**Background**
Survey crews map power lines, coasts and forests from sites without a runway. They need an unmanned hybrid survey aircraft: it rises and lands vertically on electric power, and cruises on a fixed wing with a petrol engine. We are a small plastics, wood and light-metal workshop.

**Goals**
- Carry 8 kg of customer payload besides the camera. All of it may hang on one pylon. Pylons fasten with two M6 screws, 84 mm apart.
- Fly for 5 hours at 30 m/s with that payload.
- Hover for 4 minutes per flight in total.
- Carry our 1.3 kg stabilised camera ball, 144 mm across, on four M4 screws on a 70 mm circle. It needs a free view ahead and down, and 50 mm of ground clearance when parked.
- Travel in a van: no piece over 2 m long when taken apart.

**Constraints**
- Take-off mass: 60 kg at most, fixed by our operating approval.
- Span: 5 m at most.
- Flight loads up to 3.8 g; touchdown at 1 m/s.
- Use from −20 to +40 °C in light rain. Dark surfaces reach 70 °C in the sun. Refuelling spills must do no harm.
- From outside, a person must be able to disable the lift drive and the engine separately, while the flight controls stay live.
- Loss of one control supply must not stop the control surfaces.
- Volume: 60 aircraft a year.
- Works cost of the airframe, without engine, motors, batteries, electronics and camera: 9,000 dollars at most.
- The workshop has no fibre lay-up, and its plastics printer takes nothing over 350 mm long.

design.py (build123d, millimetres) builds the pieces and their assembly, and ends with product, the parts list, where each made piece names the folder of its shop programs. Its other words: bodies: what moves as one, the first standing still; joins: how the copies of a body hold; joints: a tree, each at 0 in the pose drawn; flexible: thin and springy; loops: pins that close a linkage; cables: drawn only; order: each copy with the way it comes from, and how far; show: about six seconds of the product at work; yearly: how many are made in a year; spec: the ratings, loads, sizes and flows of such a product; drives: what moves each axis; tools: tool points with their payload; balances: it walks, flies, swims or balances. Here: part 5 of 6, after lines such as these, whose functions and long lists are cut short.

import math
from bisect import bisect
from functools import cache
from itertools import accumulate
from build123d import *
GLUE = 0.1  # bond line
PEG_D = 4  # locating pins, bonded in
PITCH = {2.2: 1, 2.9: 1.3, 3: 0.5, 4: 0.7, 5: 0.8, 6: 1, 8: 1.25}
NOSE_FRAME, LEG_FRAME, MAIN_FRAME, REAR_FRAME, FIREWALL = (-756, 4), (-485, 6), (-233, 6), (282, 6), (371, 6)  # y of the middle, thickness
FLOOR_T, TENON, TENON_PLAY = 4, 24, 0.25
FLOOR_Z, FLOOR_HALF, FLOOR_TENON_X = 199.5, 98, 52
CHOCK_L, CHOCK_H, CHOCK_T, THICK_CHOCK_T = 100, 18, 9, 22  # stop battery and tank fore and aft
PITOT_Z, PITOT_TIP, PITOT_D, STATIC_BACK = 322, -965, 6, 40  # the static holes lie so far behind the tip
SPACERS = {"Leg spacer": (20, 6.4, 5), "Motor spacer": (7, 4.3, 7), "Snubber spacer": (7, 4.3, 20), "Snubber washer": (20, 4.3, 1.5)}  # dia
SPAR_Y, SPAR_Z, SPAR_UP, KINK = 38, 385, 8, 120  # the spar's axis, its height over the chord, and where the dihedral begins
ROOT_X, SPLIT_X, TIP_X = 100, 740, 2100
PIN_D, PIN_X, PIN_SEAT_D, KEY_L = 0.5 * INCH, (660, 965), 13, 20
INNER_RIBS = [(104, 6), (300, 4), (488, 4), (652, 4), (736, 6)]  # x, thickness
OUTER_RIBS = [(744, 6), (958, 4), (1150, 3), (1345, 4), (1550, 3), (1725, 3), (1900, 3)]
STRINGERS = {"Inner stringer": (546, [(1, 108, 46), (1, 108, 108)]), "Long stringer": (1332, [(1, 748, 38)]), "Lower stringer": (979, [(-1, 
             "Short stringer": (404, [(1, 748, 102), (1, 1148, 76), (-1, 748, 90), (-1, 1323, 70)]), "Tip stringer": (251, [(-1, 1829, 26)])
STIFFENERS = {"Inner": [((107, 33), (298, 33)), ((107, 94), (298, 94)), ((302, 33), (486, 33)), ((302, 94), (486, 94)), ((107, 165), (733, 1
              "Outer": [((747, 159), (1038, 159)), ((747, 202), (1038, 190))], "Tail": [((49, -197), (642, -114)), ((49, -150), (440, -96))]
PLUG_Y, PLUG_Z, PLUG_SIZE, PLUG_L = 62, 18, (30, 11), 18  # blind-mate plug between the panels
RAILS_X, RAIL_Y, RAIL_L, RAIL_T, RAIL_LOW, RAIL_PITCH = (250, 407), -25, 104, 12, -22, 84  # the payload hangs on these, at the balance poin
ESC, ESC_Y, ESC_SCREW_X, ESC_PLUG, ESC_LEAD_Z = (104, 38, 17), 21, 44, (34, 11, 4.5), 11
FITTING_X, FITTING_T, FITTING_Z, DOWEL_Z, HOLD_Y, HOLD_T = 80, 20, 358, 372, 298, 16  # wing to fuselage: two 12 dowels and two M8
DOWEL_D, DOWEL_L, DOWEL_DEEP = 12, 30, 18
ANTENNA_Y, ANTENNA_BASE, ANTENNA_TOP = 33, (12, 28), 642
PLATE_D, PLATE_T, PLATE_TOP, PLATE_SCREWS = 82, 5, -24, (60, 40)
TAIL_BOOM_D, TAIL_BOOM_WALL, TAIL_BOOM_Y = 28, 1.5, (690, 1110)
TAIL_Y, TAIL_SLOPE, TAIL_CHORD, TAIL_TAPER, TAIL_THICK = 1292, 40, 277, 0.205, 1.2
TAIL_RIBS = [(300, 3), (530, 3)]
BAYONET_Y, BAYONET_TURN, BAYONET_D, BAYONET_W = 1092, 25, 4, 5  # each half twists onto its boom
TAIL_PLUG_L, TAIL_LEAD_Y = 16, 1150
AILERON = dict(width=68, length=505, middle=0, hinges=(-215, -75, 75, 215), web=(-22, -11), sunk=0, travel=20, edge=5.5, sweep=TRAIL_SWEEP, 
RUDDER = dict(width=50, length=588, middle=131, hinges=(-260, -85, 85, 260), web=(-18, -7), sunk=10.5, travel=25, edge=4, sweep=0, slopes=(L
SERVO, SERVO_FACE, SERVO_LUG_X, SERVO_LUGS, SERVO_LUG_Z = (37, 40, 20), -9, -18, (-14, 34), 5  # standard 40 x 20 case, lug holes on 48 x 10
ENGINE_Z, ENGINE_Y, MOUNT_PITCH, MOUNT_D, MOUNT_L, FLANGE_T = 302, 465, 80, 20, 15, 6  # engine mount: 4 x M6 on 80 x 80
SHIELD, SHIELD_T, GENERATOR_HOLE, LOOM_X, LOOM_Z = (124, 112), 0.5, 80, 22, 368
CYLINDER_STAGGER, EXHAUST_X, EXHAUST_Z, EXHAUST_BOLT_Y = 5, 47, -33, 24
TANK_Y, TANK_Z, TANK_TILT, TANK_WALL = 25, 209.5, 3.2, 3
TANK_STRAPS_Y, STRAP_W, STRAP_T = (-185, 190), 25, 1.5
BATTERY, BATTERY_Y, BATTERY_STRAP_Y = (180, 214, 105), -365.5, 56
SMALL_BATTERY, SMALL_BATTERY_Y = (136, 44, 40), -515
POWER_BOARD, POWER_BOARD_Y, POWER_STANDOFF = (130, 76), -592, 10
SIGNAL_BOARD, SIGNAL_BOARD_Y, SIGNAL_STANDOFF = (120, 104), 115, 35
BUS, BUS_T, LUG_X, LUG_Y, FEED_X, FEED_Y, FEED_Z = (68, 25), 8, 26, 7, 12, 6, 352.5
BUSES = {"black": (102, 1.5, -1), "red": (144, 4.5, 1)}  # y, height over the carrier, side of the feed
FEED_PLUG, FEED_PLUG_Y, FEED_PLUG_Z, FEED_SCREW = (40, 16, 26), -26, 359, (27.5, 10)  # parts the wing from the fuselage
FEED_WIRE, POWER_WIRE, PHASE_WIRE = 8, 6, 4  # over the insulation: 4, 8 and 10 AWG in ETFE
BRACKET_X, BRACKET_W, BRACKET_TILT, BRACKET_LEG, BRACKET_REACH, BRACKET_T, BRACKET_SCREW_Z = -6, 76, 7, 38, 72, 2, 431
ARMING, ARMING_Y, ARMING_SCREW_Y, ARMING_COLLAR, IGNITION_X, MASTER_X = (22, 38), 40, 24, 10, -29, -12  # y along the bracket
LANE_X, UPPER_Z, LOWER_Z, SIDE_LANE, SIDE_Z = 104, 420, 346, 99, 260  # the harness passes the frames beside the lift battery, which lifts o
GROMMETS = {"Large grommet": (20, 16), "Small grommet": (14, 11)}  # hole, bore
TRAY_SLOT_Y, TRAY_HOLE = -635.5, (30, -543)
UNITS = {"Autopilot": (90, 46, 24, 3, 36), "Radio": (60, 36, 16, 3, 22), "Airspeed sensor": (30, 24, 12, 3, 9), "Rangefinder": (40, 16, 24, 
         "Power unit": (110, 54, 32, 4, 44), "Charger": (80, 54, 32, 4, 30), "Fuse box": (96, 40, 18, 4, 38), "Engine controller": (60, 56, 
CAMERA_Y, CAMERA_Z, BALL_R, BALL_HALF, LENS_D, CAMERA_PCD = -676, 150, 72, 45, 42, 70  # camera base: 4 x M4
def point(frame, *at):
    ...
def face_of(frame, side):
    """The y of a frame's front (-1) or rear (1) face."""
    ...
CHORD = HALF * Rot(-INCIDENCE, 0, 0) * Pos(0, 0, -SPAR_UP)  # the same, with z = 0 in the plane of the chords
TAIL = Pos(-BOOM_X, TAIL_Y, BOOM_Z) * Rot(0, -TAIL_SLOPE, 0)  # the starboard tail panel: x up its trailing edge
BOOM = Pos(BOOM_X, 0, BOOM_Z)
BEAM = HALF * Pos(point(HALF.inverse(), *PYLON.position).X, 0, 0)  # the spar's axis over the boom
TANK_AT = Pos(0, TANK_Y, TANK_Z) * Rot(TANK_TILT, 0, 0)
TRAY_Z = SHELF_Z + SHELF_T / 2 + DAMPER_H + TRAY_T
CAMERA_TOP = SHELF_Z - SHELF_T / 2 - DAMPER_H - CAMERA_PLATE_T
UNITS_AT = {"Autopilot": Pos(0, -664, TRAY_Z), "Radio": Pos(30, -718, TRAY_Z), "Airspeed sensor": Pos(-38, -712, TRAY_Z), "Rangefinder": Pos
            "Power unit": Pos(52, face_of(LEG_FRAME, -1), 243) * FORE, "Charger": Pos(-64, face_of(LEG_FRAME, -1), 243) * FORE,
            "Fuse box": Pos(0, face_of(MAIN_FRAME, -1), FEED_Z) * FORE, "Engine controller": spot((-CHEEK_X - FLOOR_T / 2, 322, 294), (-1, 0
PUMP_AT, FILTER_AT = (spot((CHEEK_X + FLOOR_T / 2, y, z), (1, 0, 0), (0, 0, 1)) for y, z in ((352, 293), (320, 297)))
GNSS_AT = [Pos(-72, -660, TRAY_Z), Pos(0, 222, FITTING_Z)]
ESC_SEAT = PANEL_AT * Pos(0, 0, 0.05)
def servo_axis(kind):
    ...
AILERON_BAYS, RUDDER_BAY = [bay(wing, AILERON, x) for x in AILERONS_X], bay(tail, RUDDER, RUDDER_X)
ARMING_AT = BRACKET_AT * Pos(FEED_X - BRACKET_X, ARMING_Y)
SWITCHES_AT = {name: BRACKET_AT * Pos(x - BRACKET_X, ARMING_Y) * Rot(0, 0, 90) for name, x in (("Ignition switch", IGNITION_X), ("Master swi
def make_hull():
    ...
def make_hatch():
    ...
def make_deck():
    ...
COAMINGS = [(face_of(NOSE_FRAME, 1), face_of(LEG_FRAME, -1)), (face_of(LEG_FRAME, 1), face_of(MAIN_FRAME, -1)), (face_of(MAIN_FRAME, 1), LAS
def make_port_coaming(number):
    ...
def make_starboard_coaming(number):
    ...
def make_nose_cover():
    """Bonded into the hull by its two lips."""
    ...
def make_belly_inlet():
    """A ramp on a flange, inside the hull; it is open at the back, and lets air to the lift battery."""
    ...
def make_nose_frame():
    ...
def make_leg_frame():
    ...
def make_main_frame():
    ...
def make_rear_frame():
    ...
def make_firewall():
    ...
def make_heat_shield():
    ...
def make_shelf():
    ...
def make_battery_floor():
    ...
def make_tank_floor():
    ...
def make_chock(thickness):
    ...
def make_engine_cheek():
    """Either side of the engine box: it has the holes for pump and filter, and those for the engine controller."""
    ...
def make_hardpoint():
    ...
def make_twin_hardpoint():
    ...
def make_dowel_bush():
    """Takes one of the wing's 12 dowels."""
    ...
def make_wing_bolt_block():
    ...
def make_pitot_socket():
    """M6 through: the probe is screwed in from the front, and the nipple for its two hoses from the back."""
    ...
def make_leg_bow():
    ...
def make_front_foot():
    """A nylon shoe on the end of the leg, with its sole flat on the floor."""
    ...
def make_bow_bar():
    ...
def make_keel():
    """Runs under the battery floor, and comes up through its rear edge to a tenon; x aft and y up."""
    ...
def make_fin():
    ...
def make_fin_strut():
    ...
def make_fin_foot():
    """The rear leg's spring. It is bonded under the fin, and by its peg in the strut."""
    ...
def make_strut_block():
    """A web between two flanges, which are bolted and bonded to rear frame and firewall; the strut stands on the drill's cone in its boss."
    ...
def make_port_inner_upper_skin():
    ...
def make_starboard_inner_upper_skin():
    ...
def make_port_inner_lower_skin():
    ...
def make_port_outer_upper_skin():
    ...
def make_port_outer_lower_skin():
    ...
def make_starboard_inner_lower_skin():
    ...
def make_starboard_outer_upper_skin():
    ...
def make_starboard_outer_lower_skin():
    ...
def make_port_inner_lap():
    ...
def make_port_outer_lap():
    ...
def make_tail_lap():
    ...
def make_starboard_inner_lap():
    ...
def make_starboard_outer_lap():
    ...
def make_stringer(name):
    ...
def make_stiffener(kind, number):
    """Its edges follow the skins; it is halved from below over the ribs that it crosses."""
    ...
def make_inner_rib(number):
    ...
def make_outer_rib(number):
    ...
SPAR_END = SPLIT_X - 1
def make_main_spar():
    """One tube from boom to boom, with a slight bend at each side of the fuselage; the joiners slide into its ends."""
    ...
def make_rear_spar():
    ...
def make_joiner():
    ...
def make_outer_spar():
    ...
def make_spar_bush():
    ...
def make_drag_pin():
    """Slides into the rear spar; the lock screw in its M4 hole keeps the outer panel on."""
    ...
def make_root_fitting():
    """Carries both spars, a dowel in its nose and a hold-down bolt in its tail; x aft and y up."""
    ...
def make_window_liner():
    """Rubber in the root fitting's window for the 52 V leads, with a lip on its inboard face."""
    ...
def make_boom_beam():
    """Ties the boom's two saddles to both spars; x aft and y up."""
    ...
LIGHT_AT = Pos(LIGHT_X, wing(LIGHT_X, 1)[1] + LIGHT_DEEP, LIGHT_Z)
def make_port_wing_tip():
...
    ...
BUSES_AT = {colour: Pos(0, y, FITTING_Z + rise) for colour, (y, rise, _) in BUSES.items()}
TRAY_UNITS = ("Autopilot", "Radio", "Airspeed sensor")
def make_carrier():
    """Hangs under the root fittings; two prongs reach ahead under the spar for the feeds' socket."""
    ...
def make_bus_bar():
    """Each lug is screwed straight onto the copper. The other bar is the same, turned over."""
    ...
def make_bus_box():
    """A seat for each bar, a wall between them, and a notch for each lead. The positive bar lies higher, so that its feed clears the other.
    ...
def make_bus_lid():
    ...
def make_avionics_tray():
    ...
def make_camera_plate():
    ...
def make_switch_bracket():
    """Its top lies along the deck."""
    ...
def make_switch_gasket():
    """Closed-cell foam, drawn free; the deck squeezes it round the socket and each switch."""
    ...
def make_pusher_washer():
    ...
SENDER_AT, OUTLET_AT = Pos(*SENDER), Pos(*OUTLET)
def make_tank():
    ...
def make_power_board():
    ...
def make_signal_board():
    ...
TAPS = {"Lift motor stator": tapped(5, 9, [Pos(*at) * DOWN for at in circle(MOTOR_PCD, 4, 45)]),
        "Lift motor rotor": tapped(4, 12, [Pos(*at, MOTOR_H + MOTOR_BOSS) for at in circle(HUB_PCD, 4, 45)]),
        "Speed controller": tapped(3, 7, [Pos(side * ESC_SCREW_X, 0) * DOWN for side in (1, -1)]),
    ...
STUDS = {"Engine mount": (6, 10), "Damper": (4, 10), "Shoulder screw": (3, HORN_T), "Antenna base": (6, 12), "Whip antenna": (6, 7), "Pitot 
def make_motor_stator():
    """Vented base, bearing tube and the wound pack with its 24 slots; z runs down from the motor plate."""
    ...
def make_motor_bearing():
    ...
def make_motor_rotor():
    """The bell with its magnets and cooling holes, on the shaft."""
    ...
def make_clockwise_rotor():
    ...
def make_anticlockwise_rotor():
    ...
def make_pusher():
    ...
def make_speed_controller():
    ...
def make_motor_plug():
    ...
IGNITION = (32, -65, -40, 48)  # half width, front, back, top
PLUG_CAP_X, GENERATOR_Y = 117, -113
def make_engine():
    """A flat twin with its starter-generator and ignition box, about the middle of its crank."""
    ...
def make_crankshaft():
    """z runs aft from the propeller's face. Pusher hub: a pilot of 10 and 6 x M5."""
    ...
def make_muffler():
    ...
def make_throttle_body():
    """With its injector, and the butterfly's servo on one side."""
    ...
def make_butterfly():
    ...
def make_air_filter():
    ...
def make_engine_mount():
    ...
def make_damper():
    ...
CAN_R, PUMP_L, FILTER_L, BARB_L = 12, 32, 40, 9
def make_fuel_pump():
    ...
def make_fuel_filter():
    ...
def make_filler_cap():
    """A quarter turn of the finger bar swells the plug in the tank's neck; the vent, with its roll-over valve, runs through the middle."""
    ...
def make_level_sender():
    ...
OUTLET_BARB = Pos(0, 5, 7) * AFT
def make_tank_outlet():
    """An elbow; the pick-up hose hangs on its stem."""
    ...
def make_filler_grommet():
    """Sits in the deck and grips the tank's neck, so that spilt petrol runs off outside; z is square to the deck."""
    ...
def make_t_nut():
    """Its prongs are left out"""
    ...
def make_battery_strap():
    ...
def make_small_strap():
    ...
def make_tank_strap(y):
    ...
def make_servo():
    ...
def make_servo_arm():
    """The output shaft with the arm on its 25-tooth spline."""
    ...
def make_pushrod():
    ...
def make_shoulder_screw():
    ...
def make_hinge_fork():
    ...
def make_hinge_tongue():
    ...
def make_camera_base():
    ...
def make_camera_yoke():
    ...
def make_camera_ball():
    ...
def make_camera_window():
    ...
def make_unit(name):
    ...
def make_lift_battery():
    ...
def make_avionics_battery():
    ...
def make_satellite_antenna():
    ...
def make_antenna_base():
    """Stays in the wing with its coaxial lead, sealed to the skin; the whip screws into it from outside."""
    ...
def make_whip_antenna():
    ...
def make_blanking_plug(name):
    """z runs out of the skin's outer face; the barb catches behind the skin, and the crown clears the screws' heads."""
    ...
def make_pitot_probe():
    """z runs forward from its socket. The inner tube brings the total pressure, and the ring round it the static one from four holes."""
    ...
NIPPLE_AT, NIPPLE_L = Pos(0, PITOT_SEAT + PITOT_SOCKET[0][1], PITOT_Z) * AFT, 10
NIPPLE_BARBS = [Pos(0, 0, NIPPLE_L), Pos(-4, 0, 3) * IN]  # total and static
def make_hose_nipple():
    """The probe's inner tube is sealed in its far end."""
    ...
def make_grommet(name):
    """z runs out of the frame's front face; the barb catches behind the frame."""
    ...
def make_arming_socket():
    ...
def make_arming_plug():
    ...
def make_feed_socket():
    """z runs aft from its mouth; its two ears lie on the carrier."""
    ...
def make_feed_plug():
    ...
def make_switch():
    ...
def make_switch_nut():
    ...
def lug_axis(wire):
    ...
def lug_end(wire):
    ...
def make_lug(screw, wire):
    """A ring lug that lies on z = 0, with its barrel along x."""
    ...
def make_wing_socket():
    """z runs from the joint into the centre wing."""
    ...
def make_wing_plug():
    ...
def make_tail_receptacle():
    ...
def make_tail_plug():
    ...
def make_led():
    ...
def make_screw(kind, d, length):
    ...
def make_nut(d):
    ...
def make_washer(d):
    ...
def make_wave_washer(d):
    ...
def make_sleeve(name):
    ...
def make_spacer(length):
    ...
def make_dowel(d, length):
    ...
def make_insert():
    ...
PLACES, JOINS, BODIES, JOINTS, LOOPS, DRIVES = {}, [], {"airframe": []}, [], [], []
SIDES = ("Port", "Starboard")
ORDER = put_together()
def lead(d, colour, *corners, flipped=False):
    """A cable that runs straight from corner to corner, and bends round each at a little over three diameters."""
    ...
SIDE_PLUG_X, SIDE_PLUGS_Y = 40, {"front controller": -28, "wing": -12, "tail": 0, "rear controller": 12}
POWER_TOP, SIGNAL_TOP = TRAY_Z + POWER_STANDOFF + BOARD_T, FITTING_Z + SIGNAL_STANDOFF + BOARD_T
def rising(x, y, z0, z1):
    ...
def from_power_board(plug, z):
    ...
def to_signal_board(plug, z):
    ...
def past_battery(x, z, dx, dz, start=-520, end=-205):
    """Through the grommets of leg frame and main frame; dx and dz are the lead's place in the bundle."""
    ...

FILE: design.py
def fuselage_leads():
    top = {name: TRAY_Z + UNITS[name][2] for name in TRAY_UNITS}
    main_front, leg_front = face_of(MAIN_FRAME, -1), face_of(LEG_FRAME, -1)
    battery, controller, ignition = FLOOR_Z + FLOOR_T / 2 + BATTERY[2], 322, ENGINE_Z + IGNITION[3]
    loop, over, small, small_y = top["Autopilot"] + 13, SIGNAL_TOP + 22.4, TRAY_Z + SMALL_BATTERY[2], SMALL_BATTERY_Y - 18
    socket = lambda side: [point(ARMING_AT, 0, side * 9, -BRACKET_T - down) for down in (18, 32)]
    tab = lambda name, side: [point(SWITCHES_AT[name], side * 4, 0, -down) for down in (18, 30)]
    plug_front, plug_back = (FEED_PLUG_Y + side * FEED_PLUG[2] for side in (-1, 1))
    unit, (length, width, depth, *_), fuses = UNITS_AT["Power unit"].position, UNITS["Power unit"], UNITS["Fuse box"][0] / 2
    sender, outlet = point(TANK_AT * SENDER_AT, 0, 0, 6), TANK_AT * OUTLET_AT
    x, pump, filter_ = PUMP_AT.position.X + CAN_R, PUMP_AT.position, FILTER_AT.position
    total, static = (NIPPLE_AT * at * Pos(0, 0, BARB_L) for at in NIPPLE_BARBS)

    def to_bar(colour):
        """From the feeds' socket, under the spar and up to a bar's lug."""
        x, end = BUSES[colour][2] * FEED_X, point(BUSES_AT[colour], 0, FEED_Y - lug_end(FEED_WIRE), BUS_T + lug_axis(FEED_WIRE))
        return [(x, plug_back, FEED_PLUG_Z), (x, 44, FEED_PLUG_Z - 1), (x, 67, end.Z), (x, end.Y, end.Z)]

    upper, lower = (lambda *words, at=at: past_battery(*at, *words) for at in ((LANE_X, UPPER_Z), (-LANE_X, LOWER_Z)))
    return [
        # 52 V
        *(lead(FEED_WIRE, colour, *rising(side * FEED_X, -320, battery, FEED_Z), (side * FEED_X, main_front - UNITS["Fuse box"][2], FEED_Z)) for side, colour in ((1, "red"), (-1, "black"))),
        lead(FEED_WIRE, "red", (FEED_X, main_front, FEED_Z), (FEED_X, socket(-1)[1].Y, FEED_Z), *socket(-1)[::-1]),
        lead(FEED_WIRE, "red", *socket(1), (FEED_X, socket(1)[1].Y, FEED_PLUG_Z), (FEED_X, plug_front, FEED_PLUG_Z)),
        lead(FEED_WIRE, "black", *((-FEED_X, y, z) for y, z in ((main_front, FEED_Z), (-200, FEED_Z), (-140, 400), (-85, FEED_PLUG_Z), (plug_front, FEED_PLUG_Z)))),
        *(lead(FEED_WIRE, colour, *to_bar(colour)) for colour in BUSES),
        lead(4, "red", (-SIDE_LANE, leg_front, SIDE_Z), (-SIDE_LANE, -420, SIDE_Z), (-SIDE_LANE, -300, 330), (-SIDE_LANE, -246, 337), (-fuses, -246, 337)),
        # generator and 24 V
        lead(6, "orange", (24, ENGINE_Y + GENERATOR_Y, ENGINE_Z), *rising(24, 326, ENGINE_Z, LOWER_Z), (30, 262, LOWER_Z), (FITTING_X, 215, LOWER_Z), (FITTING_X, -150, LOWER_Z),
             (LANE_X, -205, LOWER_Z), (LANE_X, -270, LOWER_Z), (SIDE_LANE, -330, 330), (SIDE_LANE, -420, SIDE_Z), (SIDE_LANE, leg_front, SIDE_Z)),
        lead(6, "red", *rising(56, small_y, small, 358), *rising(101, -512, 358, unit.Z + width / 2)),
        lead(4, "red", (unit.X - length / 2, -504, unit.Z), (-24, -504, unit.Z)),
        lead(4, "red", (TRAY_HOLE[0], leg_front - depth, unit.Z), *rising(*TRAY_HOLE, unit.Z, 335), *from_power_board("generator", 335)[::-1]),
        lead(4, "red", *rising(-30, small_y, small, 350), *from_power_board("battery", 350)[::-1]),
        lead(4, "black", *from_power_board("camera", 326), *rising(-30, TRAY_SLOT_Y, 326, 279), *rising(0, CAMERA_Y, 279, CAMERA_TOP)),
        lead(4, "red", *from_power_board("engine", 342.5), *lower(3, -3.5, -530, -200), (IGNITION_X, -200, 350), *tab("Ignition switch", -1)[::-1]),
        lead(4, "red", *tab("Ignition switch", 1), (IGNITION_X, -188, 352), (-FITTING_X, -165, LOWER_Z), (-FITTING_X, 215, LOWER_Z), (-36, 262, LOWER_Z), (-36, 333, LOWER_Z), *rising(-66, 333, LOWER_Z, controller)),
        *(lead(2, "white", *rising(start, small_y, small, 356), *lower(dx, 4.5, -505, y), (-60, y, 350.5), (-25, y, z), *tab("Master switch", side)[::-1])
          for start, dx, y, z, side in ((-54, 1.8, -214, 400, -1), (-62, -1.4, -209, 385, 1))),
        # 8 V and 5 V
        lead(6, "red", (unit.X + length / 2, -510, 250), (128, -510, 250), (128, -535, 370), *upper(4.2, -2.2, -535), (35, -60, over), *to_signal_board("power unit", over)),
        lead(5, "red", *from_power_board("servos", 415.4), *upper(-2, -4.6), (20, -66, over), *to_signal_board("power board", over)),
        lead(4, "red", *from_power_board("autopilot", loop), *rising(20, -650, loop, top["Autopilot"])),
        # signals
        lead(5, "grey", *rising(34, -664, top["Autopilot"], 420), *upper(-4.3, 2.4), (0, -72, over + 6), *to_signal_board("autopilot", over)),
        lead(4, "grey", *rising(15, -712, top["Radio"], loop), *rising(15, -678, loop, top["Autopilot"])),
        lead(4, "grey", *rising(-28, -705, top["Airspeed sensor"], loop), *rising(-28, -678, loop, top["Autopilot"])),
        lead(4, "grey", *rising(0, -590, CAMERA_TOP, 285), *rising(0, TRAY_SLOT_Y, 285, loop), *rising(0, -664, loop, top["Autopilot"])),
        lead(4, "grey", point(GNSS_AT[0], 6, 0, 12), (-UNITS["Autopilot"][0] / 2, GNSS_AT[0].position.Y, TRAY_Z + 12)),
        lead(4, "grey", (98, leg_front - depth, 250), (103, -560, 250), *rising(103, -655, 250, 307), (UNITS["Autopilot"][0] / 2, -655, 307)),  # with the power unit's 5 V
        lead(3, "grey", (-fuses, -246, 360), (-110, -246, 360), *lower(-4.5, -1, -300, -545), (-100, -580, 362), (-36, -620, 362), *rising(-36, -655, 345, top["Autopilot"])),
        lead(3, "grey", *rising(6, CAMERA_Y - 4, CAMERA_TOP, 285), (101, -700, 285), (101, -712, 305), (60, -712, 305)),
        lead(3, "grey", point(GNSS_AT[1], 0, -6, 14), *rising(0, 185, FITTING_Z + 14, over - 4), *to_signal_board("antenna", over - 4)),
        lead(3, "grey", sender, (sender.X, sender.Y, 385), (-20, -10, 405), (-20, 10, over), *to_signal_board("sender", over)),
        lead(3, "grey", *rising(-71, 346, controller, 380), (-40, 300, 398), *to_signal_board("engine", over - 4)),
        lead(3, "black", *rising(53, -718, top["Radio"], 380), (70, -640, over), *upper(2.8, 4.8), (53, -60, over + 2), (53, 72, over - 4), (92, 72, 408),
             point(CHORD, 130, 34, 22), point(CHORD, 640, 34, 20), point(BEAM, -6, ANTENNA_Y, 10)),
        # engine
        lead(5, "black", *rising(-60, 315, controller, LOOM_Z), (2.4 - LOOM_X, 315, LOOM_Z), *rising(2.4 - LOOM_X, 412, LOOM_Z, ignition)),
        lead(4, "black", *rising(-68, 323, controller, LOOM_Z), (-2.8 - LOOM_X, 323, LOOM_Z), (-2.8 - LOOM_X, ENGINE_Y - 12, LOOM_Z)),
        *(lead(5, "black", (side * IGNITION[0], 412, 343), (side * PLUG_CAP_X, 412, 343), *rising(side * PLUG_CAP_X, ENGINE_Y + side * CYLINDER_STAGGER, 343, ENGINE_Z + 7)) for side in (1, -1)),
        lead(3, "red", *rising(-60, 345, controller, 356), (30, 340, 356), (x + 8, 338, 346), *rising(x + 8, pump.Y, 328, pump.Z + PUMP_L / 2)),
        # Total and static air, and petrol in FKM hose. Each hose is clipped on its barb, and the one in the tank ends in a felt weight; neither is drawn
        lead(4, "white", total.position, (0, -714, PITOT_Z), *rising(-44, -714, PITOT_Z, top["Airspeed sensor"])),
        lead(4, "white", static.position, (-28, static.position.Y, PITOT_Z), (-44, -740, PITOT_Z), *rising(-44, -720, PITOT_Z, top["Airspeed sensor"])),
        lead(5, "yellow", point(outlet, 0, 0, -40), point(outlet, 0, 0, -95), *(point(TANK_AT, x, y, TANK_WALL + high) for x, y, high in ((24, -30, 4), (0, 10, 2.6)))),
        lead(5, "yellow", *(point(outlet * OUTLET_BARB, 0, 0, BARB_L + on) for on in (0, 14)), (40, 40, 345), (30, 200, 345), (10, 262, 346), (10, 296, 348), (30, 316, 362),
             *rising(x, filter_.Y, 362, filter_.Z + FILTER_L / 2 + BARB_L)),
        lead(5, "yellow", *rising(x, filter_.Y, filter_.Z - FILTER_L / 2 - BARB_L, 251), *rising(x, pump.Y, 251, pump.Z - PUMP_L / 2 - BARB_L)),
        lead(5, "yellow", *rising(x, pump.Y, pump.Z + PUMP_L / 2 + BARB_L, 358), (LOOM_X + 8, 336, LOOM_Z), (LOOM_X, 360, LOOM_Z), (LOOM_X, 400, LOOM_Z), (10, 430, LOOM_Z), (10, ENGINE_Y - 18, LOOM_Z))]

def wing_leads(flipped):
    """One side's leads: through the centre wing to the controllers, down into the boom, and on to the outer wing's servos and light."""
    wire = lambda d, colour, *corners: lead(d, colour, *corners, flipped=flipped)
    chord, esc, boom = (lambda *at, frame=frame: point(frame, *at) for frame in (CHORD, CHORD * ESC_SEAT, BOOM))

    def from_board(plug, z):
        y = SIGNAL_BOARD_Y + SIDE_PLUGS_Y[plug]
        return [*rising(SIDE_PLUG_X, y, SIGNAL_TOP, SIGNAL_TOP + 20), (FITTING_X + 10, y, z), chord(140, y - SPAR_Y, 19)]

    def down_to_boom(y, z):
        """From the wing's inside, down the slant that passes the skin's opening and the boom's slot."""
        return [boom(-25, y, 53), boom(-25 * z / 53, y, z)]

    leads, lanes = [], [(colour, point(at, 0, row, BUS_T + lug_axis(POWER_WIRE))) for colour, at in BUSES_AT.items() for row in (-LUG_Y, LUG_Y)]
    for (colour, (_, y, lug_z)), end, over in zip(lanes, (-ESC_Y - 8, ESC_Y - 8, -ESC_Y + 8, ESC_Y + 8), (3, 3, 10, 3)):
        inlet = esc(-ESC[0] / 2, end, 11)
        across = point(CHORD.inverse(), *inlet).Y
        leads.append(wire(POWER_WIRE, colour, (LUG_X + lug_end(POWER_WIRE), y, lug_z), (112, y, lug_z), chord(285, y - SPAR_Y, 3), chord(330, y - SPAR_Y, over), chord(440, across, over), esc(-85, end, 12), inlet))
    for plug, y, ahead in (("front controller", -ESC_Y, -1), ("rear controller", ESC_Y, 1)):
        inlet = esc(-ESC[0] / 2 + 14, y, ESC[2])
        leads.append(wire(2.5, "grey", *from_board(plug, 400), chord(490, SIGNAL_BOARD_Y + SIDE_PLUGS_Y[plug] - SPAR_Y, 17), esc(-ESC[0] / 2 + 14, y, ESC[2] + 11), inlet))
        for k, colour in zip((-1, 0, 1), ("blue", "yellow", "black")):
            start, z, x = esc(ESC[0] / 2 + ESC_PLUG[2], y + 7 * k, ESC_LEAD_Z), 6 * k * ahead, -5.5 * k * ahead
            leads.append(wire(PHASE_WIRE, colour, start, *down_to_boom(start.Y, z), boom(-25 * z / 53, start.Y + ahead * 60, z), boom(x, ahead * 420, -4),
                              *(boom(x, ahead * (WIRE_HOLE_Y + 1.5), z) for z in (-8, PLATE_TOP - PLATE_T))))
        hall = esc(ESC[0] / 2 + ESC_PLUG[2], y - 13 * ahead, ESC_LEAD_Z)
        leads.append(wire(2.5, "grey", hall, *down_to_boom(hall.Y, -10), boom(3, hall.Y + ahead * 60, -11), boom(0, ahead * 420, -12), *(boom(0, ahead * (WIRE_HOLE_Y - 3), z) for z in (-15, PLATE_TOP - PLATE_T))))
    y = SIGNAL_BOARD_Y + SIDE_PLUGS_Y["tail"]
    leads.append(wire(4, "grey", *from_board("tail", 399), chord(630, y - SPAR_Y, 17), *down_to_boom(y - 3, -16), boom(9, y + 50, -15), boom(14, 300, 6), boom(0, 520, 8), boom(0, 700, 4), boom(-5, TAIL_BOOM_Y[1] - TAIL_PLUG_L, 4)))
    leads.append(wire(4, "grey", *from_board("wing", 402), chord(640, PLUG_Y, PLUG_Z), chord(SPAR_END - PLUG_L, PLUG_Y, PLUG_Z)))
    plug = lambda y: [chord(x, PLUG_Y + y, PLUG_Z) for x in (SPLIT_X + 1 + PLUG_L, 800)]
    servos = [[point(CHORD * at * servo_axis(AILERON), SERVO_FACE - SERVO[0] - back, 10, 5.5) for back in (45, 0)] for at in AILERON_BAYS]
    leads.append(wire(4, "grey", *plug(8), chord(958, 57, 14), chord(1150, 57, 12), *servos[0]))
    leads.append(wire(4, "grey", *plug(0), chord(958, 50, 13), chord(1250, 44, 9), chord(1550, 44, 8.5), *servos[1]))
    leads.append(wire(2.5, "grey", *plug(-8), chord(900, 29, 12), chord(1550, 28, 12), chord(1900, 28, 15), chord(2115, 24, 13), *(point(CHORD * LIGHT_AT, 0, y, 0) for y in (30, 5))))
    servo = [point(TAIL * RUDDER_BAY * servo_axis(RUDDER), SERVO_FACE - SERVO[0] - back, 10, 7.3) for back in (45, 0)]
    start = [point(TAIL, x, y - TAIL_Y, 0) for x, y in ((0, TAIL_BOOM_Y[1] + GLUE + TAIL_PLUG_L), (0, TAIL_LEAD_Y), (60, TAIL_LEAD_Y))]
    return [*leads, lead(4, "grey", *start, *servo, flipped=not flipped)]


# ---------------------------------------------------------------- assembly

if __name__ == "__main__":
    assembly = Compound(children=[
        PLACES["Hull"][0] * make_hull(),  # Hull-1
        PLACES["Belly inlet"][0] * make_belly_inlet(),  # Belly inlet-1
        PLACES["Main frame"][0] * make_main_frame(),  # Main frame-1
        *[at * make_twin_hardpoint() for at in PLACES["Twin hardpoint"]],  # Twin hardpoint
        *[at * make_grommet("Large grommet") for at in PLACES["Large grommet"]],  # Large grommet
        *[at * make_grommet("Small grommet") for at in PLACES["Small grommet"]],  # Small grommet
        PLACES["Fuse box"][0] * make_unit("Fuse box"),  # Fuse box-1
        PLACES["Battery floor"][0] * make_battery_floor(),  # Battery floor-1
        PLACES["Thick chock"][0] * make_chock(THICK_CHOCK_T),  # Thick chock-1
        *[at * make_chock(CHOCK_T) for at in PLACES["Chock"]],  # Chock
        PLACES["Leg frame"][0] * make_leg_frame(),  # Leg frame-1
        *[at * make_hardpoint() for at in PLACES["Hardpoint"]],  # Hardpoint
        PLACES["Power unit"][0] * make_unit("Power unit"),  # Power unit-1
        PLACES["Charger"][0] * make_unit("Charger"),  # Charger-1
        PLACES["Bow bar"][0] * make_bow_bar(),  # Bow bar-1
        *[at * make_keel() for at in PLACES["Keel"]],  # Keel
        PLACES["Shelf"][0] * make_shelf(),  # Shelf-1
        *[at * make_damper() for at in PLACES["Damper"]],  # Damper
        PLACES["Camera plate"][0] * make_camera_plate(),  # Camera plate-1
        PLACES["Rangefinder"][0] * make_unit("Rangefinder"),  # Rangefinder-1
        *[at * make_sleeve("Snubber spacer") for at in PLACES["Snubber spacer"]],  # Snubber spacer
        *[at * make_sleeve("Snubber washer") for at in PLACES["Snubber washer"]],  # Snubber washer
        PLACES["Nose frame"][0] * make_nose_frame(),  # Nose frame-1
        PLACES["Pitot socket"][0] * make_pitot_socket(),  # Pitot socket-1
        PLACES["Hose nipple"][0] * make_hose_nipple(),  # Hose nipple-1
        PLACES["Tank floor"][0] * make_tank_floor(),  # Tank floor-1
        PLACES["Rear frame"][0] * make_rear_frame(),  # Rear frame-1
        *[at * make_wing_bolt_block() for at in PLACES["Wing bolt block"]],  # Wing bolt block
        PLACES["Strut block"][0] * make_strut_block(),  # Strut block-1
        *[at * make_engine_cheek() for at in PLACES["Engine cheek"]],  # Engine cheek
        PLACES["Fuel pump"][0] * make_fuel_pump(),  # Fuel pump-1
        PLACES["Fuel filter"][0] * make_fuel_filter(),  # Fuel filter-1
        PLACES["Engine controller"][0] * make_unit("Engine controller"),  # Engine controller-1
        PLACES["Firewall"][0] * make_firewall(),  # Firewall-1
        *[at * make_t_nut() for at in PLACES["T-nut"]],  # T-nut
        PLACES["Port coaming 1"][0] * make_port_coaming(1),  # Port coaming 1-1
        PLACES["Port coaming 2"][0] * make_port_coaming(2),  # Port coaming 2-1
        PLACES["Port coaming 3"][0] * make_port_coaming(3),  # Port coaming 3-1
        PLACES["Starboard coaming 1"][0] * make_starboard_coaming(1),  # Starboard coaming 1-1
        PLACES["Starboard coaming 2"][0] * make_starboard_coaming(2),  # Starboard coaming 2-1
        PLACES["Starboard coaming 3"][0] * make_starboard_coaming(3),  # Starboard coaming 3-1
        PLACES["Leg bow"][0] * make_leg_bow(),  # Leg bow-1
        *[at * make_front_foot() for at in PLACES["Front foot"]],  # Front foot
        *[at * make_sleeve("Leg spacer") for at in PLACES["Leg spacer"]],  # Leg spacer
        PLACES["Fin strut"][0] * make_fin_strut(),  # Fin strut-1
        PLACES["Fin"][0] * make_fin(),  # Fin-1
        PLACES["Fin foot"][0] * make_fin_foot(),  # Fin foot-1
        PLACES["Tank"][0] * make_tank(),  # Tank-1
        PLACES["Level sender"][0] * make_level_sender(),  # Level sender-1
        PLACES["Tank outlet"][0] * make_tank_outlet(),  # Tank outlet-1
        PLACES["Filler cap"][0] * make_filler_cap(),  # Filler cap-1
        PLACES["Front tank strap"][0] * make_tank_strap(TANK_STRAPS_Y[0]),  # Front tank strap-1
        PLACES["Rear tank strap"][0] * make_tank_strap(TANK_STRAPS_Y[1]),  # Rear tank strap-1
        *[at * make_dowel_bush() for at in PLACES["Dowel bush"]],  # Dowel bush
        PLACES["Engine"][0] * make_engine(),  # Engine-1
        PLACES["Crankshaft"][0] * make_crankshaft(),  # Crankshaft-1
        *[at * make_engine_mount() for at in PLACES["Engine mount"]],  # Engine mount
        *[at * make_muffler() for at in PLACES["Muffler"]],  # Muffler
        PLACES["Throttle body"][0] * make_throttle_body(),  # Throttle body-1
        PLACES["Butterfly"][0] * make_butterfly(),  # Butterfly-1
        PLACES["Air filter"][0] * make_air_filter(),  # Air filter-1
        PLACES["Heat shield"][0] * make_heat_shield(),  # Heat shield-1
        PLACES["Pusher"][0] * make_pusher(),  # Pusher-1
        PLACES["Pusher washer"][0] * make_pusher_washer(),  # Pusher washer-1
        PLACES["Camera base"][0] * make_camera_base(),  # Camera base-1
        PLACES["Camera yoke"][0] * make_camera_yoke(),  # Camera yoke-1
        PLACES["Camera ball"][0] * make_camera_ball(),  # Camera ball-1
        PLACES["Camera window"][0] * make_camera_window(),  # Camera window-1
        PLACES["Avionics tray"][0] * make_avionics_tray(),  # Avionics tray-1
        PLACES["Autopilot"][0] * make_unit("Autopilot"),  # Autopilot-1
        PLACES["Radio"][0] * make_unit("Radio"),  # Radio-1
        PLACES["Airspeed sensor"][0] * make_unit("Airspeed sensor"),  # Airspeed sensor-1
        *[at * make_satellite_antenna() for at in PLACES["Satellite antenna"]],  # Satellite antenna
        *[at * make_spacer(POWER_STANDOFF) for at in PLACES["Short spacer"]],  # Short spacer
        PLACES["Power board"][0] * make_power_board(),  # Power board-1
        PLACES["Avionics battery"][0] * make_avionics_battery(),  # Avionics battery-1
        PLACES["Small strap"][0] * make_small_strap(),  # Small strap-1
        PLACES["Lift battery"][0] * make_lift_battery(),  # Lift battery-1
        *[at * make_battery_strap() for at in PLACES["Battery strap"]],  # Battery strap
        PLACES["Switch bracket"][0] * make_switch_bracket(),  # Switch bracket-1
        PLACES["Arming socket"][0] * make_arming_socket(),  # Arming socket-1
        PLACES["Ignition switch"][0] * make_switch(),  # Ignition switch-1
        *[at * make_switch_nut() for at in PLACES["Switch nut"]],  # Switch nut
        PLACES["Master switch"][0] * make_switch(),  # Master switch-1
        PLACES["Switch gasket"][0] * make_switch_gasket(),  # Switch gasket-1
        PLACES["Main spar"][0] * make_main_spar(),  # Main spar-1
        *[at * make_root_fitting() for at in PLACES["Root fitting"]],  # Root fitting
        *[at * make_dowel(DOWEL_D, DOWEL_L) for at in PLACES["Wing dowel"]],  # Wing dowel
        *[at * make_window_liner() for at in PLACES["Window liner"]],  # Window liner
        *[at * make_payload_rail() for at in PLACES["Payload rail"]],  # Payload rail
        *[at * make_inner_rib(1) for at in PLACES["Inner rib 1"]],  # Inner rib 1
        *[at * make_inner_rib(2) for at in PLACES["Inner rib 2"]],  # Inner rib 2
        *[at * make_inner_rib(3) for at in PLACES["Inner rib 3"]],  # Inner rib 3
        *[at * make_inner_rib(4) for at in PLACES["Inner rib 4"]],  # Inner rib 4
        *[at * make_boom_beam() for at in PLACES["Boom beam"]],  # Boom beam
        *[at * make_inner_rib(5) for at in PLACES["Inner rib 5"]],  # Inner rib 5
        *[at * make_rear_spar() for at in PLACES["Rear spar"]],  # Rear spar
        *[at * make_wing_socket() for at in PLACES["Wing socket"]],  # Wing socket
        *[at * make_stringer("Inner stringer") for at in PLACES["Inner stringer"]],  # Inner stringer
        *[at * make_stiffener("Inner", 1) for at in PLACES["Inner stiffener 1"]],  # Inner stiffener 1
        *[at * make_stiffener("Inner", 2) for at in PLACES["Inner stiffener 2"]],  # Inner stiffener 2
        *[at * make_stiffener("Inner", 3) for at in PLACES["Inner stiffener 3"]],  # Inner stiffener 3
        *[at * make_stiffener("Inner", 4) for at in PLACES["Inner stiffener 4"]],  # Inner stiffener 4
        *[at * make_stiffener("Inner", 5) for at in PLACES["Inner stiffener 5"]],  # Inner stiffener 5
        *[at * make_stiffener("Inner", 6) for at in PLACES["Inner stiffener 6"]],  # Inner stiffener 6
        PLACES["Antenna base"][0] * make_antenna_base(),  # Antenna base-1
        PLACES["Port inner lower skin"][0] * make_port_inner_lower_skin(),  # Port inner lower skin-1
        PLACES["Port inner lap"][0] * make_port_inner_lap(),  # Port inner lap-1
        *[at * make_inspection_frame() for at in PLACES["Inspection frame"]],  # Inspection frame
        *[at * make_controller_frame() for at in PLACES["Controller frame"]],  # Controller frame
        PLACES["Port inner upper skin"][0] * make_port_inner_upper_skin(),  # Port inner upper skin-1
        *[at * make_inspection_cover() for at in PLACES["Inspection cover"]],  # Inspection cover
        *[at * make_controller_panel() for at in PLACES["Controller panel"]],  # Controller panel
        *[at * make_speed_controller() for at in PLACES["Speed controller"]],  # Speed controller
        *[at * make_motor_plug() for at in PLACES["Motor plug"]],  # Motor plug
        PLACES["Starboard inner lower skin"][0] * make_starboard_inner_lower_skin(),  # Starboard inner lower skin-1
        PLACES["Starboard inner lap"][0] * make_starboard_inner_lap(),  # Starboard inner lap-1
        PLACES["Starboard inner upper skin"][0] * make_starboard_inner_upper_skin(),  # Starboard inner upper skin-1
        PLACES["Carrier"][0] * make_carrier(),  # Carrier-1
        PLACES["Feed socket"][0] * make_feed_socket(),  # Feed socket-1
        PLACES["Bus box"][0] * make_bus_box(),  # Bus box-1
        *[at * make_bus_bar() for at in PLACES["Bus bar"]],  # Bus bar
        *[at * make_lug(6, FEED_WIRE) for at in PLACES["Feed lug"]],  # Feed lug
        *[at * make_lug(5, POWER_WIRE) for at in PLACES["Lug"]],  # Lug
        PLACES["Bus lid"][0] * make_bus_lid(),  # Bus lid-1
        *[at * make_spacer(SIGNAL_STANDOFF) for at in PLACES["Long spacer"]],  # Long spacer
        PLACES["Signal board"][0] * make_signal_board(),  # Signal board-1
        PLACES["Whip antenna"][0] * make_whip_antenna(),  # Whip antenna-1
        PLACES["Feed plug"][0] * make_feed_plug(),  # Feed plug-1
        PLACES["Port boom tube"][0] * make_port_boom_tube(),  # Port boom tube-1
        PLACES["Starboard boom tube"][0] * make_starboard_boom_tube(),  # Starboard boom tube-1
        *[at * make_boom_saddle() for at in PLACES["Boom saddle"]],  # Boom saddle
        *[at * make_front_fairing() for at in PLACES["Front fairing"]],  # Front fairing
        *[at * make_rear_fairing() for at in PLACES["Rear fairing"]],  # Rear fairing
        *[at * make_front_pod() for at in PLACES["Front pod"]],  # Front pod
        *[at * make_boom_bush() for at in PLACES["Boom bush"]],  # Boom bush
        *[at * make_rear_pod() for at in PLACES["Rear pod"]],  # Rear pod
        *[at * make_slot_liner() for at in PLACES["Slot liner"]],  # Slot liner
        *[at * make_hole_liner() for at in PLACES["Hole liner"]],  # Hole liner
        *[at * make_tail_sleeve() for at in PLACES["Tail sleeve"]],  # Tail sleeve
        PLACES["Port tail boom"][0] * make_port_tail_boom(),  # Port tail boom-1
        *[at * make_tail_receptacle() for at in PLACES["Tail receptacle"]],  # Tail receptacle
        *[at * make_motor_stator() for at in PLACES["Lift motor stator"]],  # Lift motor stator
        *[at * make_motor_rotor() for at in PLACES["Lift motor rotor"]],  # Lift motor rotor
        *[at * make_motor_bearing() for at in PLACES["Lift motor bearing"]],  # Lift motor bearing
        *[at * make_motor_plate() for at in PLACES["Motor plate"]],  # Motor plate
        *[at * make_sleeve("Motor spacer") for at in PLACES["Motor spacer"]],  # Motor spacer
        *[at * make_clockwise_rotor() for at in PLACES["Clockwise rotor"]],  # Clockwise rotor
        *[at * make_rotor_clamp() for at in PLACES["Rotor clamp"]],  # Rotor clamp
        *[at * make_anticlockwise_rotor() for at in PLACES["Anticlockwise rotor"]],  # Anticlockwise rotor
        PLACES["Starboard tail boom"][0] * make_starboard_tail_boom(),  # Starboard tail boom-1
        *[at * make_joiner() for at in PLACES["Joiner"]],  # Joiner
        *[at * make_spar_bush() for at in PLACES["Spar bush"]],  # Spar bush
        *[at * make_outer_spar() for at in PLACES["Outer spar"]],  # Outer spar
        *[at * make_outer_rib(1) for at in PLACES["Outer rib 1"]],  # Outer rib 1
        *[at * make_outer_rib(2) for at in PLACES["Outer rib 2"]],  # Outer rib 2
        *[at * make_outer_rib(3) for at in PLACES["Outer rib 3"]],  # Outer rib 3
        *[at * make_outer_rib(4) for at in PLACES["Outer rib 4"]],  # Outer rib 4
        *[at * make_outer_rib(5) for at in PLACES["Outer rib 5"]],  # Outer rib 5
        *[at * make_outer_rib(6) for at in PLACES["Outer rib 6"]],  # Outer rib 6
        *[at * make_outer_rib(7) for at in PLACES["Outer rib 7"]],  # Outer rib 7
        *[at * make_drag_pin() for at in PLACES["Drag pin"]],  # Drag pin
        *[at * make_stringer("Long stringer") for at in PLACES["Long stringer"]],  # Long stringer
        *[at * make_stringer("Lower stringer") for at in PLACES["Lower stringer"]],  # Lower stringer
        *[at * make_stringer("Short stringer") for at in PLACES["Short stringer"]],  # Short stringer
        *[at * make_stringer("Tip stringer") for at in PLACES["Tip stringer"]],  # Tip stringer
        *[at * make_stiffener("Outer", 1) for at in PLACES["Outer stiffener 1"]],  # Outer stiffener 1
        *[at * make_stiffener("Outer", 2) for at in PLACES["Outer stiffener 2"]],  # Outer stiffener 2
        *[at * make_wing_plug() for at in PLACES["Wing plug"]],  # Wing plug
        PLACES["Port wing tip"][0] * make_port_wing_tip(),  # Port wing tip-1
        PLACES["Port outer lower skin"][0] * make_port_outer_lower_skin(),  # Port outer lower skin-1
        PLACES["Port outer lap"][0] * make_port_outer_lap(),  # Port outer lap-1
        *[at * make_wing_web() for at in PLACES["Wing web"]],  # Wing web
        *[at * make_servo_ring() for at in PLACES["Servo ring"]],  # Servo ring
        PLACES["Port outer upper skin"][0] * make_port_outer_upper_skin(),  # Port outer upper skin-1
        PLACES["Port light lens"][0] * make_port_light_lens(),  # Port light lens-1
        PLACES["Red LED"][0] * make_led(),  # Red LED-1
        *[at * make_port_servo_hatch() for at in PLACES["Port servo hatch"]],  # Port servo hatch
        *[at * make_servo() for at in PLACES["Servo"]],  # Servo
        *[at * make_servo_arm() for at in PLACES["Servo arm"]],  # Servo arm
        *[at * make_aileron() for at in PLACES["Aileron"]],  # Aileron
        *[at * make_aileron_horn() for at in PLACES["Aileron horn"]],  # Aileron horn
        *[at * make_hinge_fork() for at in PLACES["Hinge fork"]],  # Hinge fork
        *[at * make_hinge_tongue() for at in PLACES["Hinge tongue"]],  # Hinge tongue
        *[at * make_pushrod() for at in PLACES["Pushrod"]],  # Pushrod
        *[at * make_shoulder_screw() for at in PLACES["Shoulder screw"]],  # Shoulder screw
        *[at * make_blanking_plug("Round plug") for at in PLACES["Round plug"]],  # Round plug
        *[at * make_blanking_plug("Oblong plug") for at in PLACES["Oblong plug"]],  # Oblong plug
        PLACES["Starboard wing tip"][0] * make_starboard_wing_tip(),  # Starboard wing tip-1
        PLACES["Starboard outer lower skin"][0] * make_starboard_outer_lower_skin(),  # Starboard outer lower skin-1
        PLACES["Starboard outer lap"][0] * make_starboard_outer_lap(),  # Starboard outer lap-1
        PLACES["Starboard outer upper skin"][0] * make_starboard_outer_upper_skin(),  # Starboard outer upper skin-1
        PLACES["Starboard light lens"][0] * make_starboard_light_lens(),  # Starboard light lens-1
        PLACES["Green LED"][0] * make_led(),  # Green LED-1
        *[at * make_starboard_servo_hatch() for at in PLACES["Starboard servo hatch"]],  # Starboard servo hatch
        PLACES["Port tail socket"][0] * make_port_tail_socket(),  # Port tail socket-1
        *[at * make_tail_plug() for at in PLACES["Tail plug"]],  # Tail plug
        *[at * make_dowel(BAYONET_D, 6) for at in PLACES["Bayonet pin"]],  # Bayonet pin
        *[at * make_tail_spar() for at in PLACES["Tail spar"]],  # Tail spar
        *[at * make_tail_rib(1) for at in PLACES["Tail rib 1"]],  # Tail rib 1
        *[at * make_tail_rib(2) for at in PLACES["Tail rib 2"]],  # Tail rib 2
        *[at * make_stiffener("Tail", 1) for at in PLACES["Tail stiffener 1"]],  # Tail stiffener 1
        *[at * make_stiffener("Tail", 2) for at in PLACES["Tail stiffener 2"]],  # Tail stiffener 2
        PLACES["Port tail crown"][0] * make_port_tail_crown(),  # Port tail crown-1
        *[at * make_insert() for at in PLACES["Insert"]],  # Insert
        PLACES["Port tail lower skin"][0] * make_port_tail_lower_skin(),  # Port tail lower skin-1
        *[at * make_tail_lap() for at in PLACES["Tail lap"]],  # Tail lap
        *[at * make_tail_web() for at in PLACES["Tail web"]],  # Tail web
        PLACES["Port tail upper skin"][0] * make_port_tail_upper_skin(),  # Port tail upper skin-1
        PLACES["Port tail hatch"][0] * make_port_tail_hatch(),  # Port tail hatch-1
        PLACES["Port ruddervator"][0] * make_port_ruddervator(),  # Port ruddervator-1
        *[at * make_tail_horn() for at in PLACES["Tail horn"]],  # Tail horn
        PLACES["Starboard tail socket"][0] * make_starboard_tail_socket(),  # Starboard tail socket-1
        PLACES["Starboard tail crown"][0] * make_starboard_tail_crown(),  # Starboard tail crown-1
        PLACES["Starboard tail lower skin"][0] * make_starboard_tail_lower_skin(),  # Starboard tail lower skin-1
        PLACES["Starboard tail upper skin"][0] * make_starboard_tail_upper_skin(),  # Starboard tail upper skin-1
        PLACES["Starboard tail hatch"][0] * make_starboard_tail_hatch(),  # Starboard tail hatch-1
        PLACES["Starboard ruddervator"][0] * make_starboard_ruddervator(),  # Starboard ruddervator-1
        PLACES["Apex plate"][0] * make_apex_plate(),  # Apex plate-1
        PLACES["Deck"][0] * make_deck(),  # Deck-1
        PLACES["Filler grommet"][0] * make_filler_grommet(),  # Filler grommet-1
        PLACES["Nose cover"][0] * make_nose_cover(),  # Nose cover-1
        PLACES["Hatch"][0] * make_hatch(),  # Hatch-1
        PLACES["Pitot probe"][0] * make_pitot_probe(),  # Pitot probe-1
        PLACES["Arming plug"][0] * make_arming_plug(),  # Arming plug-1
        *[at * make_screw("Button screw", 3, 6) for at in PLACES["Button screw M3x6"]],  # Button screw M3x6
        *[at * make_screw("Button screw", 3, 8) for at in PLACES["Button screw M3x8"]],  # Button screw M3x8
        *[at * make_screw("Button screw", 4, 10) for at in PLACES["Button screw M4x10"]],  # Button screw M4x10
        *[at * make_screw("Button screw", 4, 12) for at in PLACES["Button screw M4x12"]],  # Button screw M4x12
        *[at * make_screw("Button screw", 4, 16) for at in PLACES["Button screw M4x16"]],  # Button screw M4x16
        *[at * make_screw("Button screw", 4, 25) for at in PLACES["Button screw M4x25"]],  # Button screw M4x25
        *[at * make_screw("Button screw", 4, 35) for at in PLACES["Button screw M4x35"]],  # Button screw M4x35
        *[at * make_screw("Button screw", 4, 40) for at in PLACES["Button screw M4x40"]],  # Button screw M4x40
        *[at * make_screw("Button screw", 4, 8) for at in PLACES["Button screw M4x8"]],  # Button screw M4x8
        *[at * make_screw("Button screw", 5, 20) for at in PLACES["Button screw M5x20"]],  # Button screw M5x20
        *[at * make_screw("Button screw", 5, 8) for at in PLACES["Button screw M5x8"]],  # Button screw M5x8
        *[at * make_screw("Button screw", 6, 10) for at in PLACES["Button screw M6x10"]],  # Button screw M6x10
        *[at * make_screw("Button screw", 6, 16) for at in PLACES["Button screw M6x16"]],  # Button screw M6x16
        *[at * make_screw("Button screw", 6, 25) for at in PLACES["Button screw M6x25"]],  # Button screw M6x25
        *[at * make_screw("Cap screw", 4, 10) for at in PLACES["Cap screw M4x10"]],  # Cap screw M4x10
        *[at * make_screw("Cap screw", 4, 12) for at in PLACES["Cap screw M4x12"]],  # Cap screw M4x12
        *[at * make_screw("Cap screw", 4, 16) for at in PLACES["Cap screw M4x16"]],  # Cap screw M4x16
        *[at * make_screw("Cap screw", 5, 12) for at in PLACES["Cap screw M5x12"]],  # Cap screw M5x12
        *[at * make_screw("Cap screw", 5, 16) for at in PLACES["Cap screw M5x16"]],  # Cap screw M5x16
        *[at * make_screw("Cap screw", 5, 30) for at in PLACES["Cap screw M5x30"]],  # Cap screw M5x30
        *[at * make_screw("Cap screw", 6, 12) for at in PLACES["Cap screw M6x12"]],  # Cap screw M6x12
        *[at * make_screw("Cap screw", 8, 35) for at in PLACES["Cap screw M8x35"]],  # Cap screw M8x35
        *[at * make_screw("Cap screw", 8, 40) for at in PLACES["Cap screw M8x40"]],  # Cap screw M8x40
        *[at * make_screw("Countersunk screw", 5, 12) for at in PLACES["Countersunk screw M5x12"]],  # Countersunk screw M5x12
        *[at * make_dowel(PEG_D, 6) for at in PLACES["Dowel pin 4x6"]],  # Dowel pin 4x6
        *[at * make_dowel(PEG_D, 12) for at in PLACES["Dowel pin 4x12"]],  # Dowel pin 4x12
        *[at * make_dowel(PEG_D, KEY_L) for at in PLACES["Dowel pin 4x20"]],  # Dowel pin 4x20
        *[at * make_nut(4) for at in PLACES["Nut M4"]],  # Nut M4
        *[at * make_screw("Tapping screw", 2.2, 6.5) for at in PLACES["Tapping screw 2.2x6.5"]],  # Tapping screw 2.2x6.5
        *[at * make_screw("Tapping screw", 2.9, 9.5) for at in PLACES["Tapping screw 2.9x9.5"]],  # Tapping screw 2.9x9.5
        *[at * make_washer(3) for at in PLACES["Washer M3"]],  # Washer M3
        *[at * make_washer(4) for at in PLACES["Washer M4"]],  # Washer M4
        *[at * make_washer(5) for at in PLACES["Washer M5"]],  # Washer M5
        *[at * make_washer(6) for at in PLACES["Washer M6"]],  # Washer M6
        *[at * make_wave_washer(5) for at in PLACES["Wave washer M5"]],  # Wave washer M5
        *[at * make_wave_washer(6) for at in PLACES["Wave washer M6"]],  # Wave washer M6
    ])


GREY, BLACK, METAL, WOOD = "#454d61 paint", "#1c1c1e paint", "aluminium", "birch"
ALLOY, STRONG, SHEET = "aluminium 6061-T6", "aluminium 7075-T6", "aluminium 5052-H32"


def sided(*names):
    return [f"{side} {name}" for name in names for side in SIDES]


def numbered(name, rows):
    return [f"{name} {number}" for number in range(1, len(rows) + 1)]


# Material, finish, pieces. Wherever petrol can run, below the filler and round the tank, the shells are petrol-proof PPSU, plasma-treated for glue and paint.
MADE = [("PPSU", GREY, ["Hull", "Deck", *sided("inner upper skin", "inner lower skin")]),
        ("PPSU", "#454d61 plastic", sided("inner lap")),
        ("PC", GREY, ["Hatch", *sided("outer upper skin", "outer lower skin", "tail upper skin", "tail lower skin")]),
        ("PC", "#454d61 plastic", [*sided("outer lap"), "Tail lap"]),
        ("plywood", WOOD, ["Nose frame", "Leg frame", "Main frame", "Rear frame", "Firewall", "Shelf", "Battery floor", "Tank floor", "Engine cheek",
                           *numbered("Inner rib", INNER_RIBS), *numbered("Outer rib", OUTER_RIBS), *numbered("Tail rib", TAIL_RIBS),
                           *(name for kind, rows in STIFFENERS.items() for name in numbered(f"{kind} stiffener", rows))]),
        ("spruce", "spruce", ["Wing web", "Tail web", "Chock", "Thick chock", *STRINGERS]),
        ("spruce", GREY, ["Aileron", *sided("ruddervator")]),
        ("PA12", GREY, ["Nose cover", "Belly inlet", "Fin", "Front pod", "Rear pod", "Front fairing", "Rear fairing", *sided("wing tip", "tail socket", "tail crown", "servo hatch", "tail hatch")]),
        ("PA12", "#1c1c1e plastic", ["Front foot", "Inspection frame", "Controller frame", "Servo ring", "Bus box", "Bus lid", *sided(*numbered("coaming", COAMINGS))]),
        ("rubber NR", "#454d61 rubber", ["Fin foot"]),
        ("foam", "black foam", ["Switch gasket"]),
        ("resin", "#c0182a plastic", ["Port light lens"]),
        ("resin", "#1c8a4a plastic", ["Starboard light lens"]),
        ("HDPE", "#e8e4d8 plastic", ["Tank"]),
        ("phenolic laminate", "#6b4423 plastic", ["Carrier", "Avionics tray"]),
        ("FR4", "green plastic", ["Power board", "Signal board"]),
        ("copper", "copper", ["Bus bar"]),
        ("stainless steel 304", "stainless steel", ["Heat shield"]),
        (SHEET, METAL, ["Camera plate", "Switch bracket"]),
        (SHEET, GREY, ["Inspection cover", "Apex plate", "Controller panel"]),
        (ALLOY, METAL, ["Hardpoint", "Twin hardpoint", "Dowel bush", "Wing bolt block", "Pitot socket", "Bow bar", "Keel", "Strut block", "Rear spar", "Spar bush", "Boom bush", "Tail spar"]),
        (ALLOY, BLACK, ["Payload rail", "Motor plate", "Rotor clamp", "Pusher washer", "Aileron horn", "Tail horn"]),
        (ALLOY, GREY, ["Tail sleeve", *sided("boom tube", "tail boom")]),
        (STRONG, METAL, ["Main spar", "Joiner", "Outer spar", "Drag pin", "Fin strut", "Root fitting", "Boom beam", "Boom saddle"]),
        (STRONG, BLACK, ["Leg bow"])]

MOTOR = "brushless outrunner motor, 120 rpm/V, 52 V, 6 kW peak, with Hall sensor and two sealed 6900 bearings"
TWIN = "two-stroke petrol motor, two cylinder boxer, 110 cc, 6 kW, with ignition and 500 W starter-generator"
THROTTLE = "throttle body 28 with injector and 8 V servo"
GIMBAL = "stabilised zoom and thermal camera gimbal, 24 V, direct-drive motors, encoders and slip ring, on a quick-release base"
ACTUATOR = "brushless servo 40 x 20, 8 V, 4 N m at 5 A, steel gears 300:1"
DARK, STEEL = "#1c1c1e plastic", "steel"
# Piece: what is bought, finish, grams
BOUGHT = {"Lift motor stator": (MOTOR, BLACK, 440), "Lift motor rotor": (MOTOR, BLACK, 390), "Lift motor bearing": (MOTOR, STEEL, 10),
          "Clockwise rotor": ("carbon rotor 31 x 10, clockwise", DARK, 125), "Anticlockwise rotor": ("carbon rotor 31 x 10, anticlockwise", DARK, 125),

          "Speed controller": ("brushless speed controller, 60 V, 150 A, limited to 110 A", BLACK, 170), "Motor plug": ("keyed plug, three poles of 150 A and five signal pins", DARK, 12),
          "Engine": (TWIN, "#2c2e33 paint", 3400), "Crankshaft": (TWIN, "blackened steel", 295), "Muffler": ("aluminium muffler for a 55 cc cylinder", "#2c2e33 paint", 130),
          "Throttle body": (THROTTLE, "#2c2e33 paint", 190), "Butterfly": (THROTTLE, "brass", 9), "Air filter": ("clamp-on air filter 34", DARK, 25),
          "Pusher": ("carbon pusher propeller 22 x 12", DARK, 130), "Engine mount": ("vibration mount 20 x 15, M6 male and female", DARK, 16),
          "Fuel pump": ("petrol pump with regulator, 24 V 8 W, 3 bar", METAL, 70), "Fuel filter": ("petrol filter 10 micron", METAL, 25),
          "T-nut": ("T-nut M6, flange 19, barrel 7.5", STEEL, 4), "Filler grommet": ("NBR rubber grommet, hole 42, bore 35", "black rubber", 5),
          "Filler cap": ("quarter-turn filler cap with expanding FKM plug 22 and roll-over vent valve", DARK, 30), "Level sender": ("capacitive fuel level sender, 5 V, with FKM grommet", METAL, 25),
          "Tank outlet": ("tank elbow with FKM grommet and weighted pick-up hose", METAL, 10),
          "Servo": (ACTUATOR, BLACK, 75), "Servo arm": (ACTUATOR, METAL, 6), "Pushrod": ("pushrod M3 with two rod ends, 72 between eyes", "blackened steel", 7),
          "Shoulder screw": ("shoulder screw 4 x 5.4, M3", STEEL, 2), "Hinge fork": ("nylon hinge point 4", DARK, 0.5), "Hinge tongue": ("nylon hinge point 4", DARK, 0.5),
          "Camera base": (GIMBAL, BLACK, 260), "Camera yoke": (GIMBAL, GREY, 330), "Camera ball": (GIMBAL, GREY, 700), "Camera window": (GIMBAL, "#0b0d12 plastic", 10),
          "Damper": ("vibration mount 15 x 15, M4 male and female", DARK, 7),
          "Lift battery": ("lithium battery 14S, 52 V, 22 Ah, 450 A peak, with protection, thermistor and carrying loop", "#2b3f66 plastic", 6800),
          "Avionics battery": ("lithium battery 6S, 22 V, 3.3 Ah, with protection, thermistor and a contact for an outside switch", "#2b3f66 plastic", 480),
          "Autopilot": ("autopilot with three inertial units, barometer, compass and two supply plugs, 5 V 3 W", "#c8551b paint", 110), "Radio": ("data and video radio, 5 V 5 W", BLACK, 60),
          "Airspeed sensor": ("airspeed sensor with barometer, 5 V", DARK, 12), "Rangefinder": ("laser rangefinder, 5 V", DARK, 15),
          "Power unit": ("starter-generator power unit, 24 V 500 W, with 6S charger and two outlets, each with its own regulator and ideal diode: 8 V 12 A, 25 A surge, and 5 V 3 A, in a finned case", BLACK, 370), "Charger": ("charger, 24 V to 58.8 V, 200 W, in a finned case", METAL, 240),
          "Fuse box": ("fuse box, 80 V, with battery socket, 300 A main fuse, 5 A charge fuse and current sensor", DARK, 130), "Engine controller": ("engine controller, 24 V 20 W, CAN", METAL, 110),
          "Satellite antenna": ("satellite receiver with antenna, on a mast, 5 V", DARK, 50), "Whip antenna": ("whip antenna, M6 stud", "#2c2e33 plastic", 15),
          "Antenna base": ("antenna base with coaxial socket, M6 stud and M6 socket", "#2c2e33 plastic", 15),
          "Pitot probe": ("pitot-static probe 6, M6 base with sealing coat", "#2c2e33 paint", 16), "Hose nipple": ("two-way nipple M6 for a pitot-static probe, with sealing coat", "brass", 6),
          "Feed socket": ("keyed two-pole socket, 80 V, 450 A peak", DARK, 40), "Feed plug": ("keyed two-pole plug, 80 V, 450 A peak", DARK, 45),
          "Arming socket": ("anti-spark arming socket, 80 V, 450 A peak", DARK, 45), "Arming plug": ("anti-spark arming plug, 80 V, 450 A peak", "red plastic", 35),
          **{name: ("sealed toggle switch with locking lever, 28 V 6 A, bush M6 x 0.75", STEEL, 6) for name in SWITCHES_AT},
          **{name: (f"nylon snap-in grommet, hole {hole}, bore {bore}, for a wall of 6", DARK, 1) for name, (hole, bore) in GROMMETS.items()},
          "Slot liner": ("rubber edge strip, cut to length", "black rubber", 1), "Hole liner": ("rubber edge strip, cut to length", "black rubber", 0.5),
          "Window liner": ("rubber edge strip, cut to length", "black rubber", 6),
          "Round plug": ("rubber blanking plug 16", "#454d61 rubber", 1), "Oblong plug": ("rubber blanking plug 15 x 33", "#454d61 rubber", 1),
          **{name: ("aluminium {} {} x {} x {}".format(name.split()[1], *SPACERS[name]), METAL, grams) for name, grams in zip(SPACERS, (4, 0.5, 1.5, 1.5))},
          "Lug": ("copper ring lug M5, 8 AWG", "copper", 5), "Feed lug": ("copper ring lug M6, 4 AWG", "copper", 12),
          "Wing socket": ("blind-mate socket, 9 poles of 7 A", DARK, 8), "Wing plug": ("blind-mate plug, 9 poles of 7 A", DARK, 10),
          "Tail receptacle": ("round socket with three ring contacts of 7 A", DARK, 9), "Tail plug": ("round plug with three ring contacts of 7 A", DARK, 11),
          "Short spacer": (f"hexagon spacer M3 x {POWER_STANDOFF}, tapped through", "brass", 2), "Long spacer": (f"hexagon spacer M3 x {SIGNAL_STANDOFF}, tapped through", METAL, 2)}
STRAPS = {"Battery strap": 22, "Small strap": 14, "Front tank strap": 26, "Rear tank strap": 25}  # grams
STANDARDS = {"Cap screw": "ISO4762", "Button screw": "ISO7380", "Countersunk screw": "ISO10642", "Tapping screw": "TAPPING", "Nut": "ISO10511", "Washer": "ISO7089", "Wave washer": "DIN137", "Dowel pin": "ISO2338"}


def threads(name):
    found = [{"male": False, "d": d, "pitch": PITCH[d], "from": [round(v, 3) for v in at.position], "to": [round(v, 3) for v in point(at, 0, 0, -depth)]} for d, depth, at in TAPS.get(name, [])]
    if name in STUDS:
        d, length = STUDS[name]
        found.append({"male": True, "d": d, "pitch": PITCH[d], "from": [0, 0, 0], "to": [0, 0, -length]})
    if name in SWITCHES_AT:
        found.append({"male": True, "d": 6, "pitch": 0.75, "from": [0, 0, -BRACKET_T], "to": [0, 0, 6]})
    return {"threads": found} if found else {}


ROTORS = [joint["name"] for joint in JOINTS if joint["name"].endswith("rotor")]

RAIL_POINT = [round(v, 1) for v in point(CHORD, RAILS_X[0], RAIL_Y, RAIL_LOW)]


def surfaces(roll, pitch):
    return {**{f"{side} {which} aileron": sign * roll for side, sign in (("port", 1), ("starboard", -1)) for which in ("inner", "outer")}, "port ruddervator": pitch, "starboard ruddervator": pitch}


product = {
    "name": "Hybrid fixed-wing VTOL survey aircraft",
    "yearly": 60,
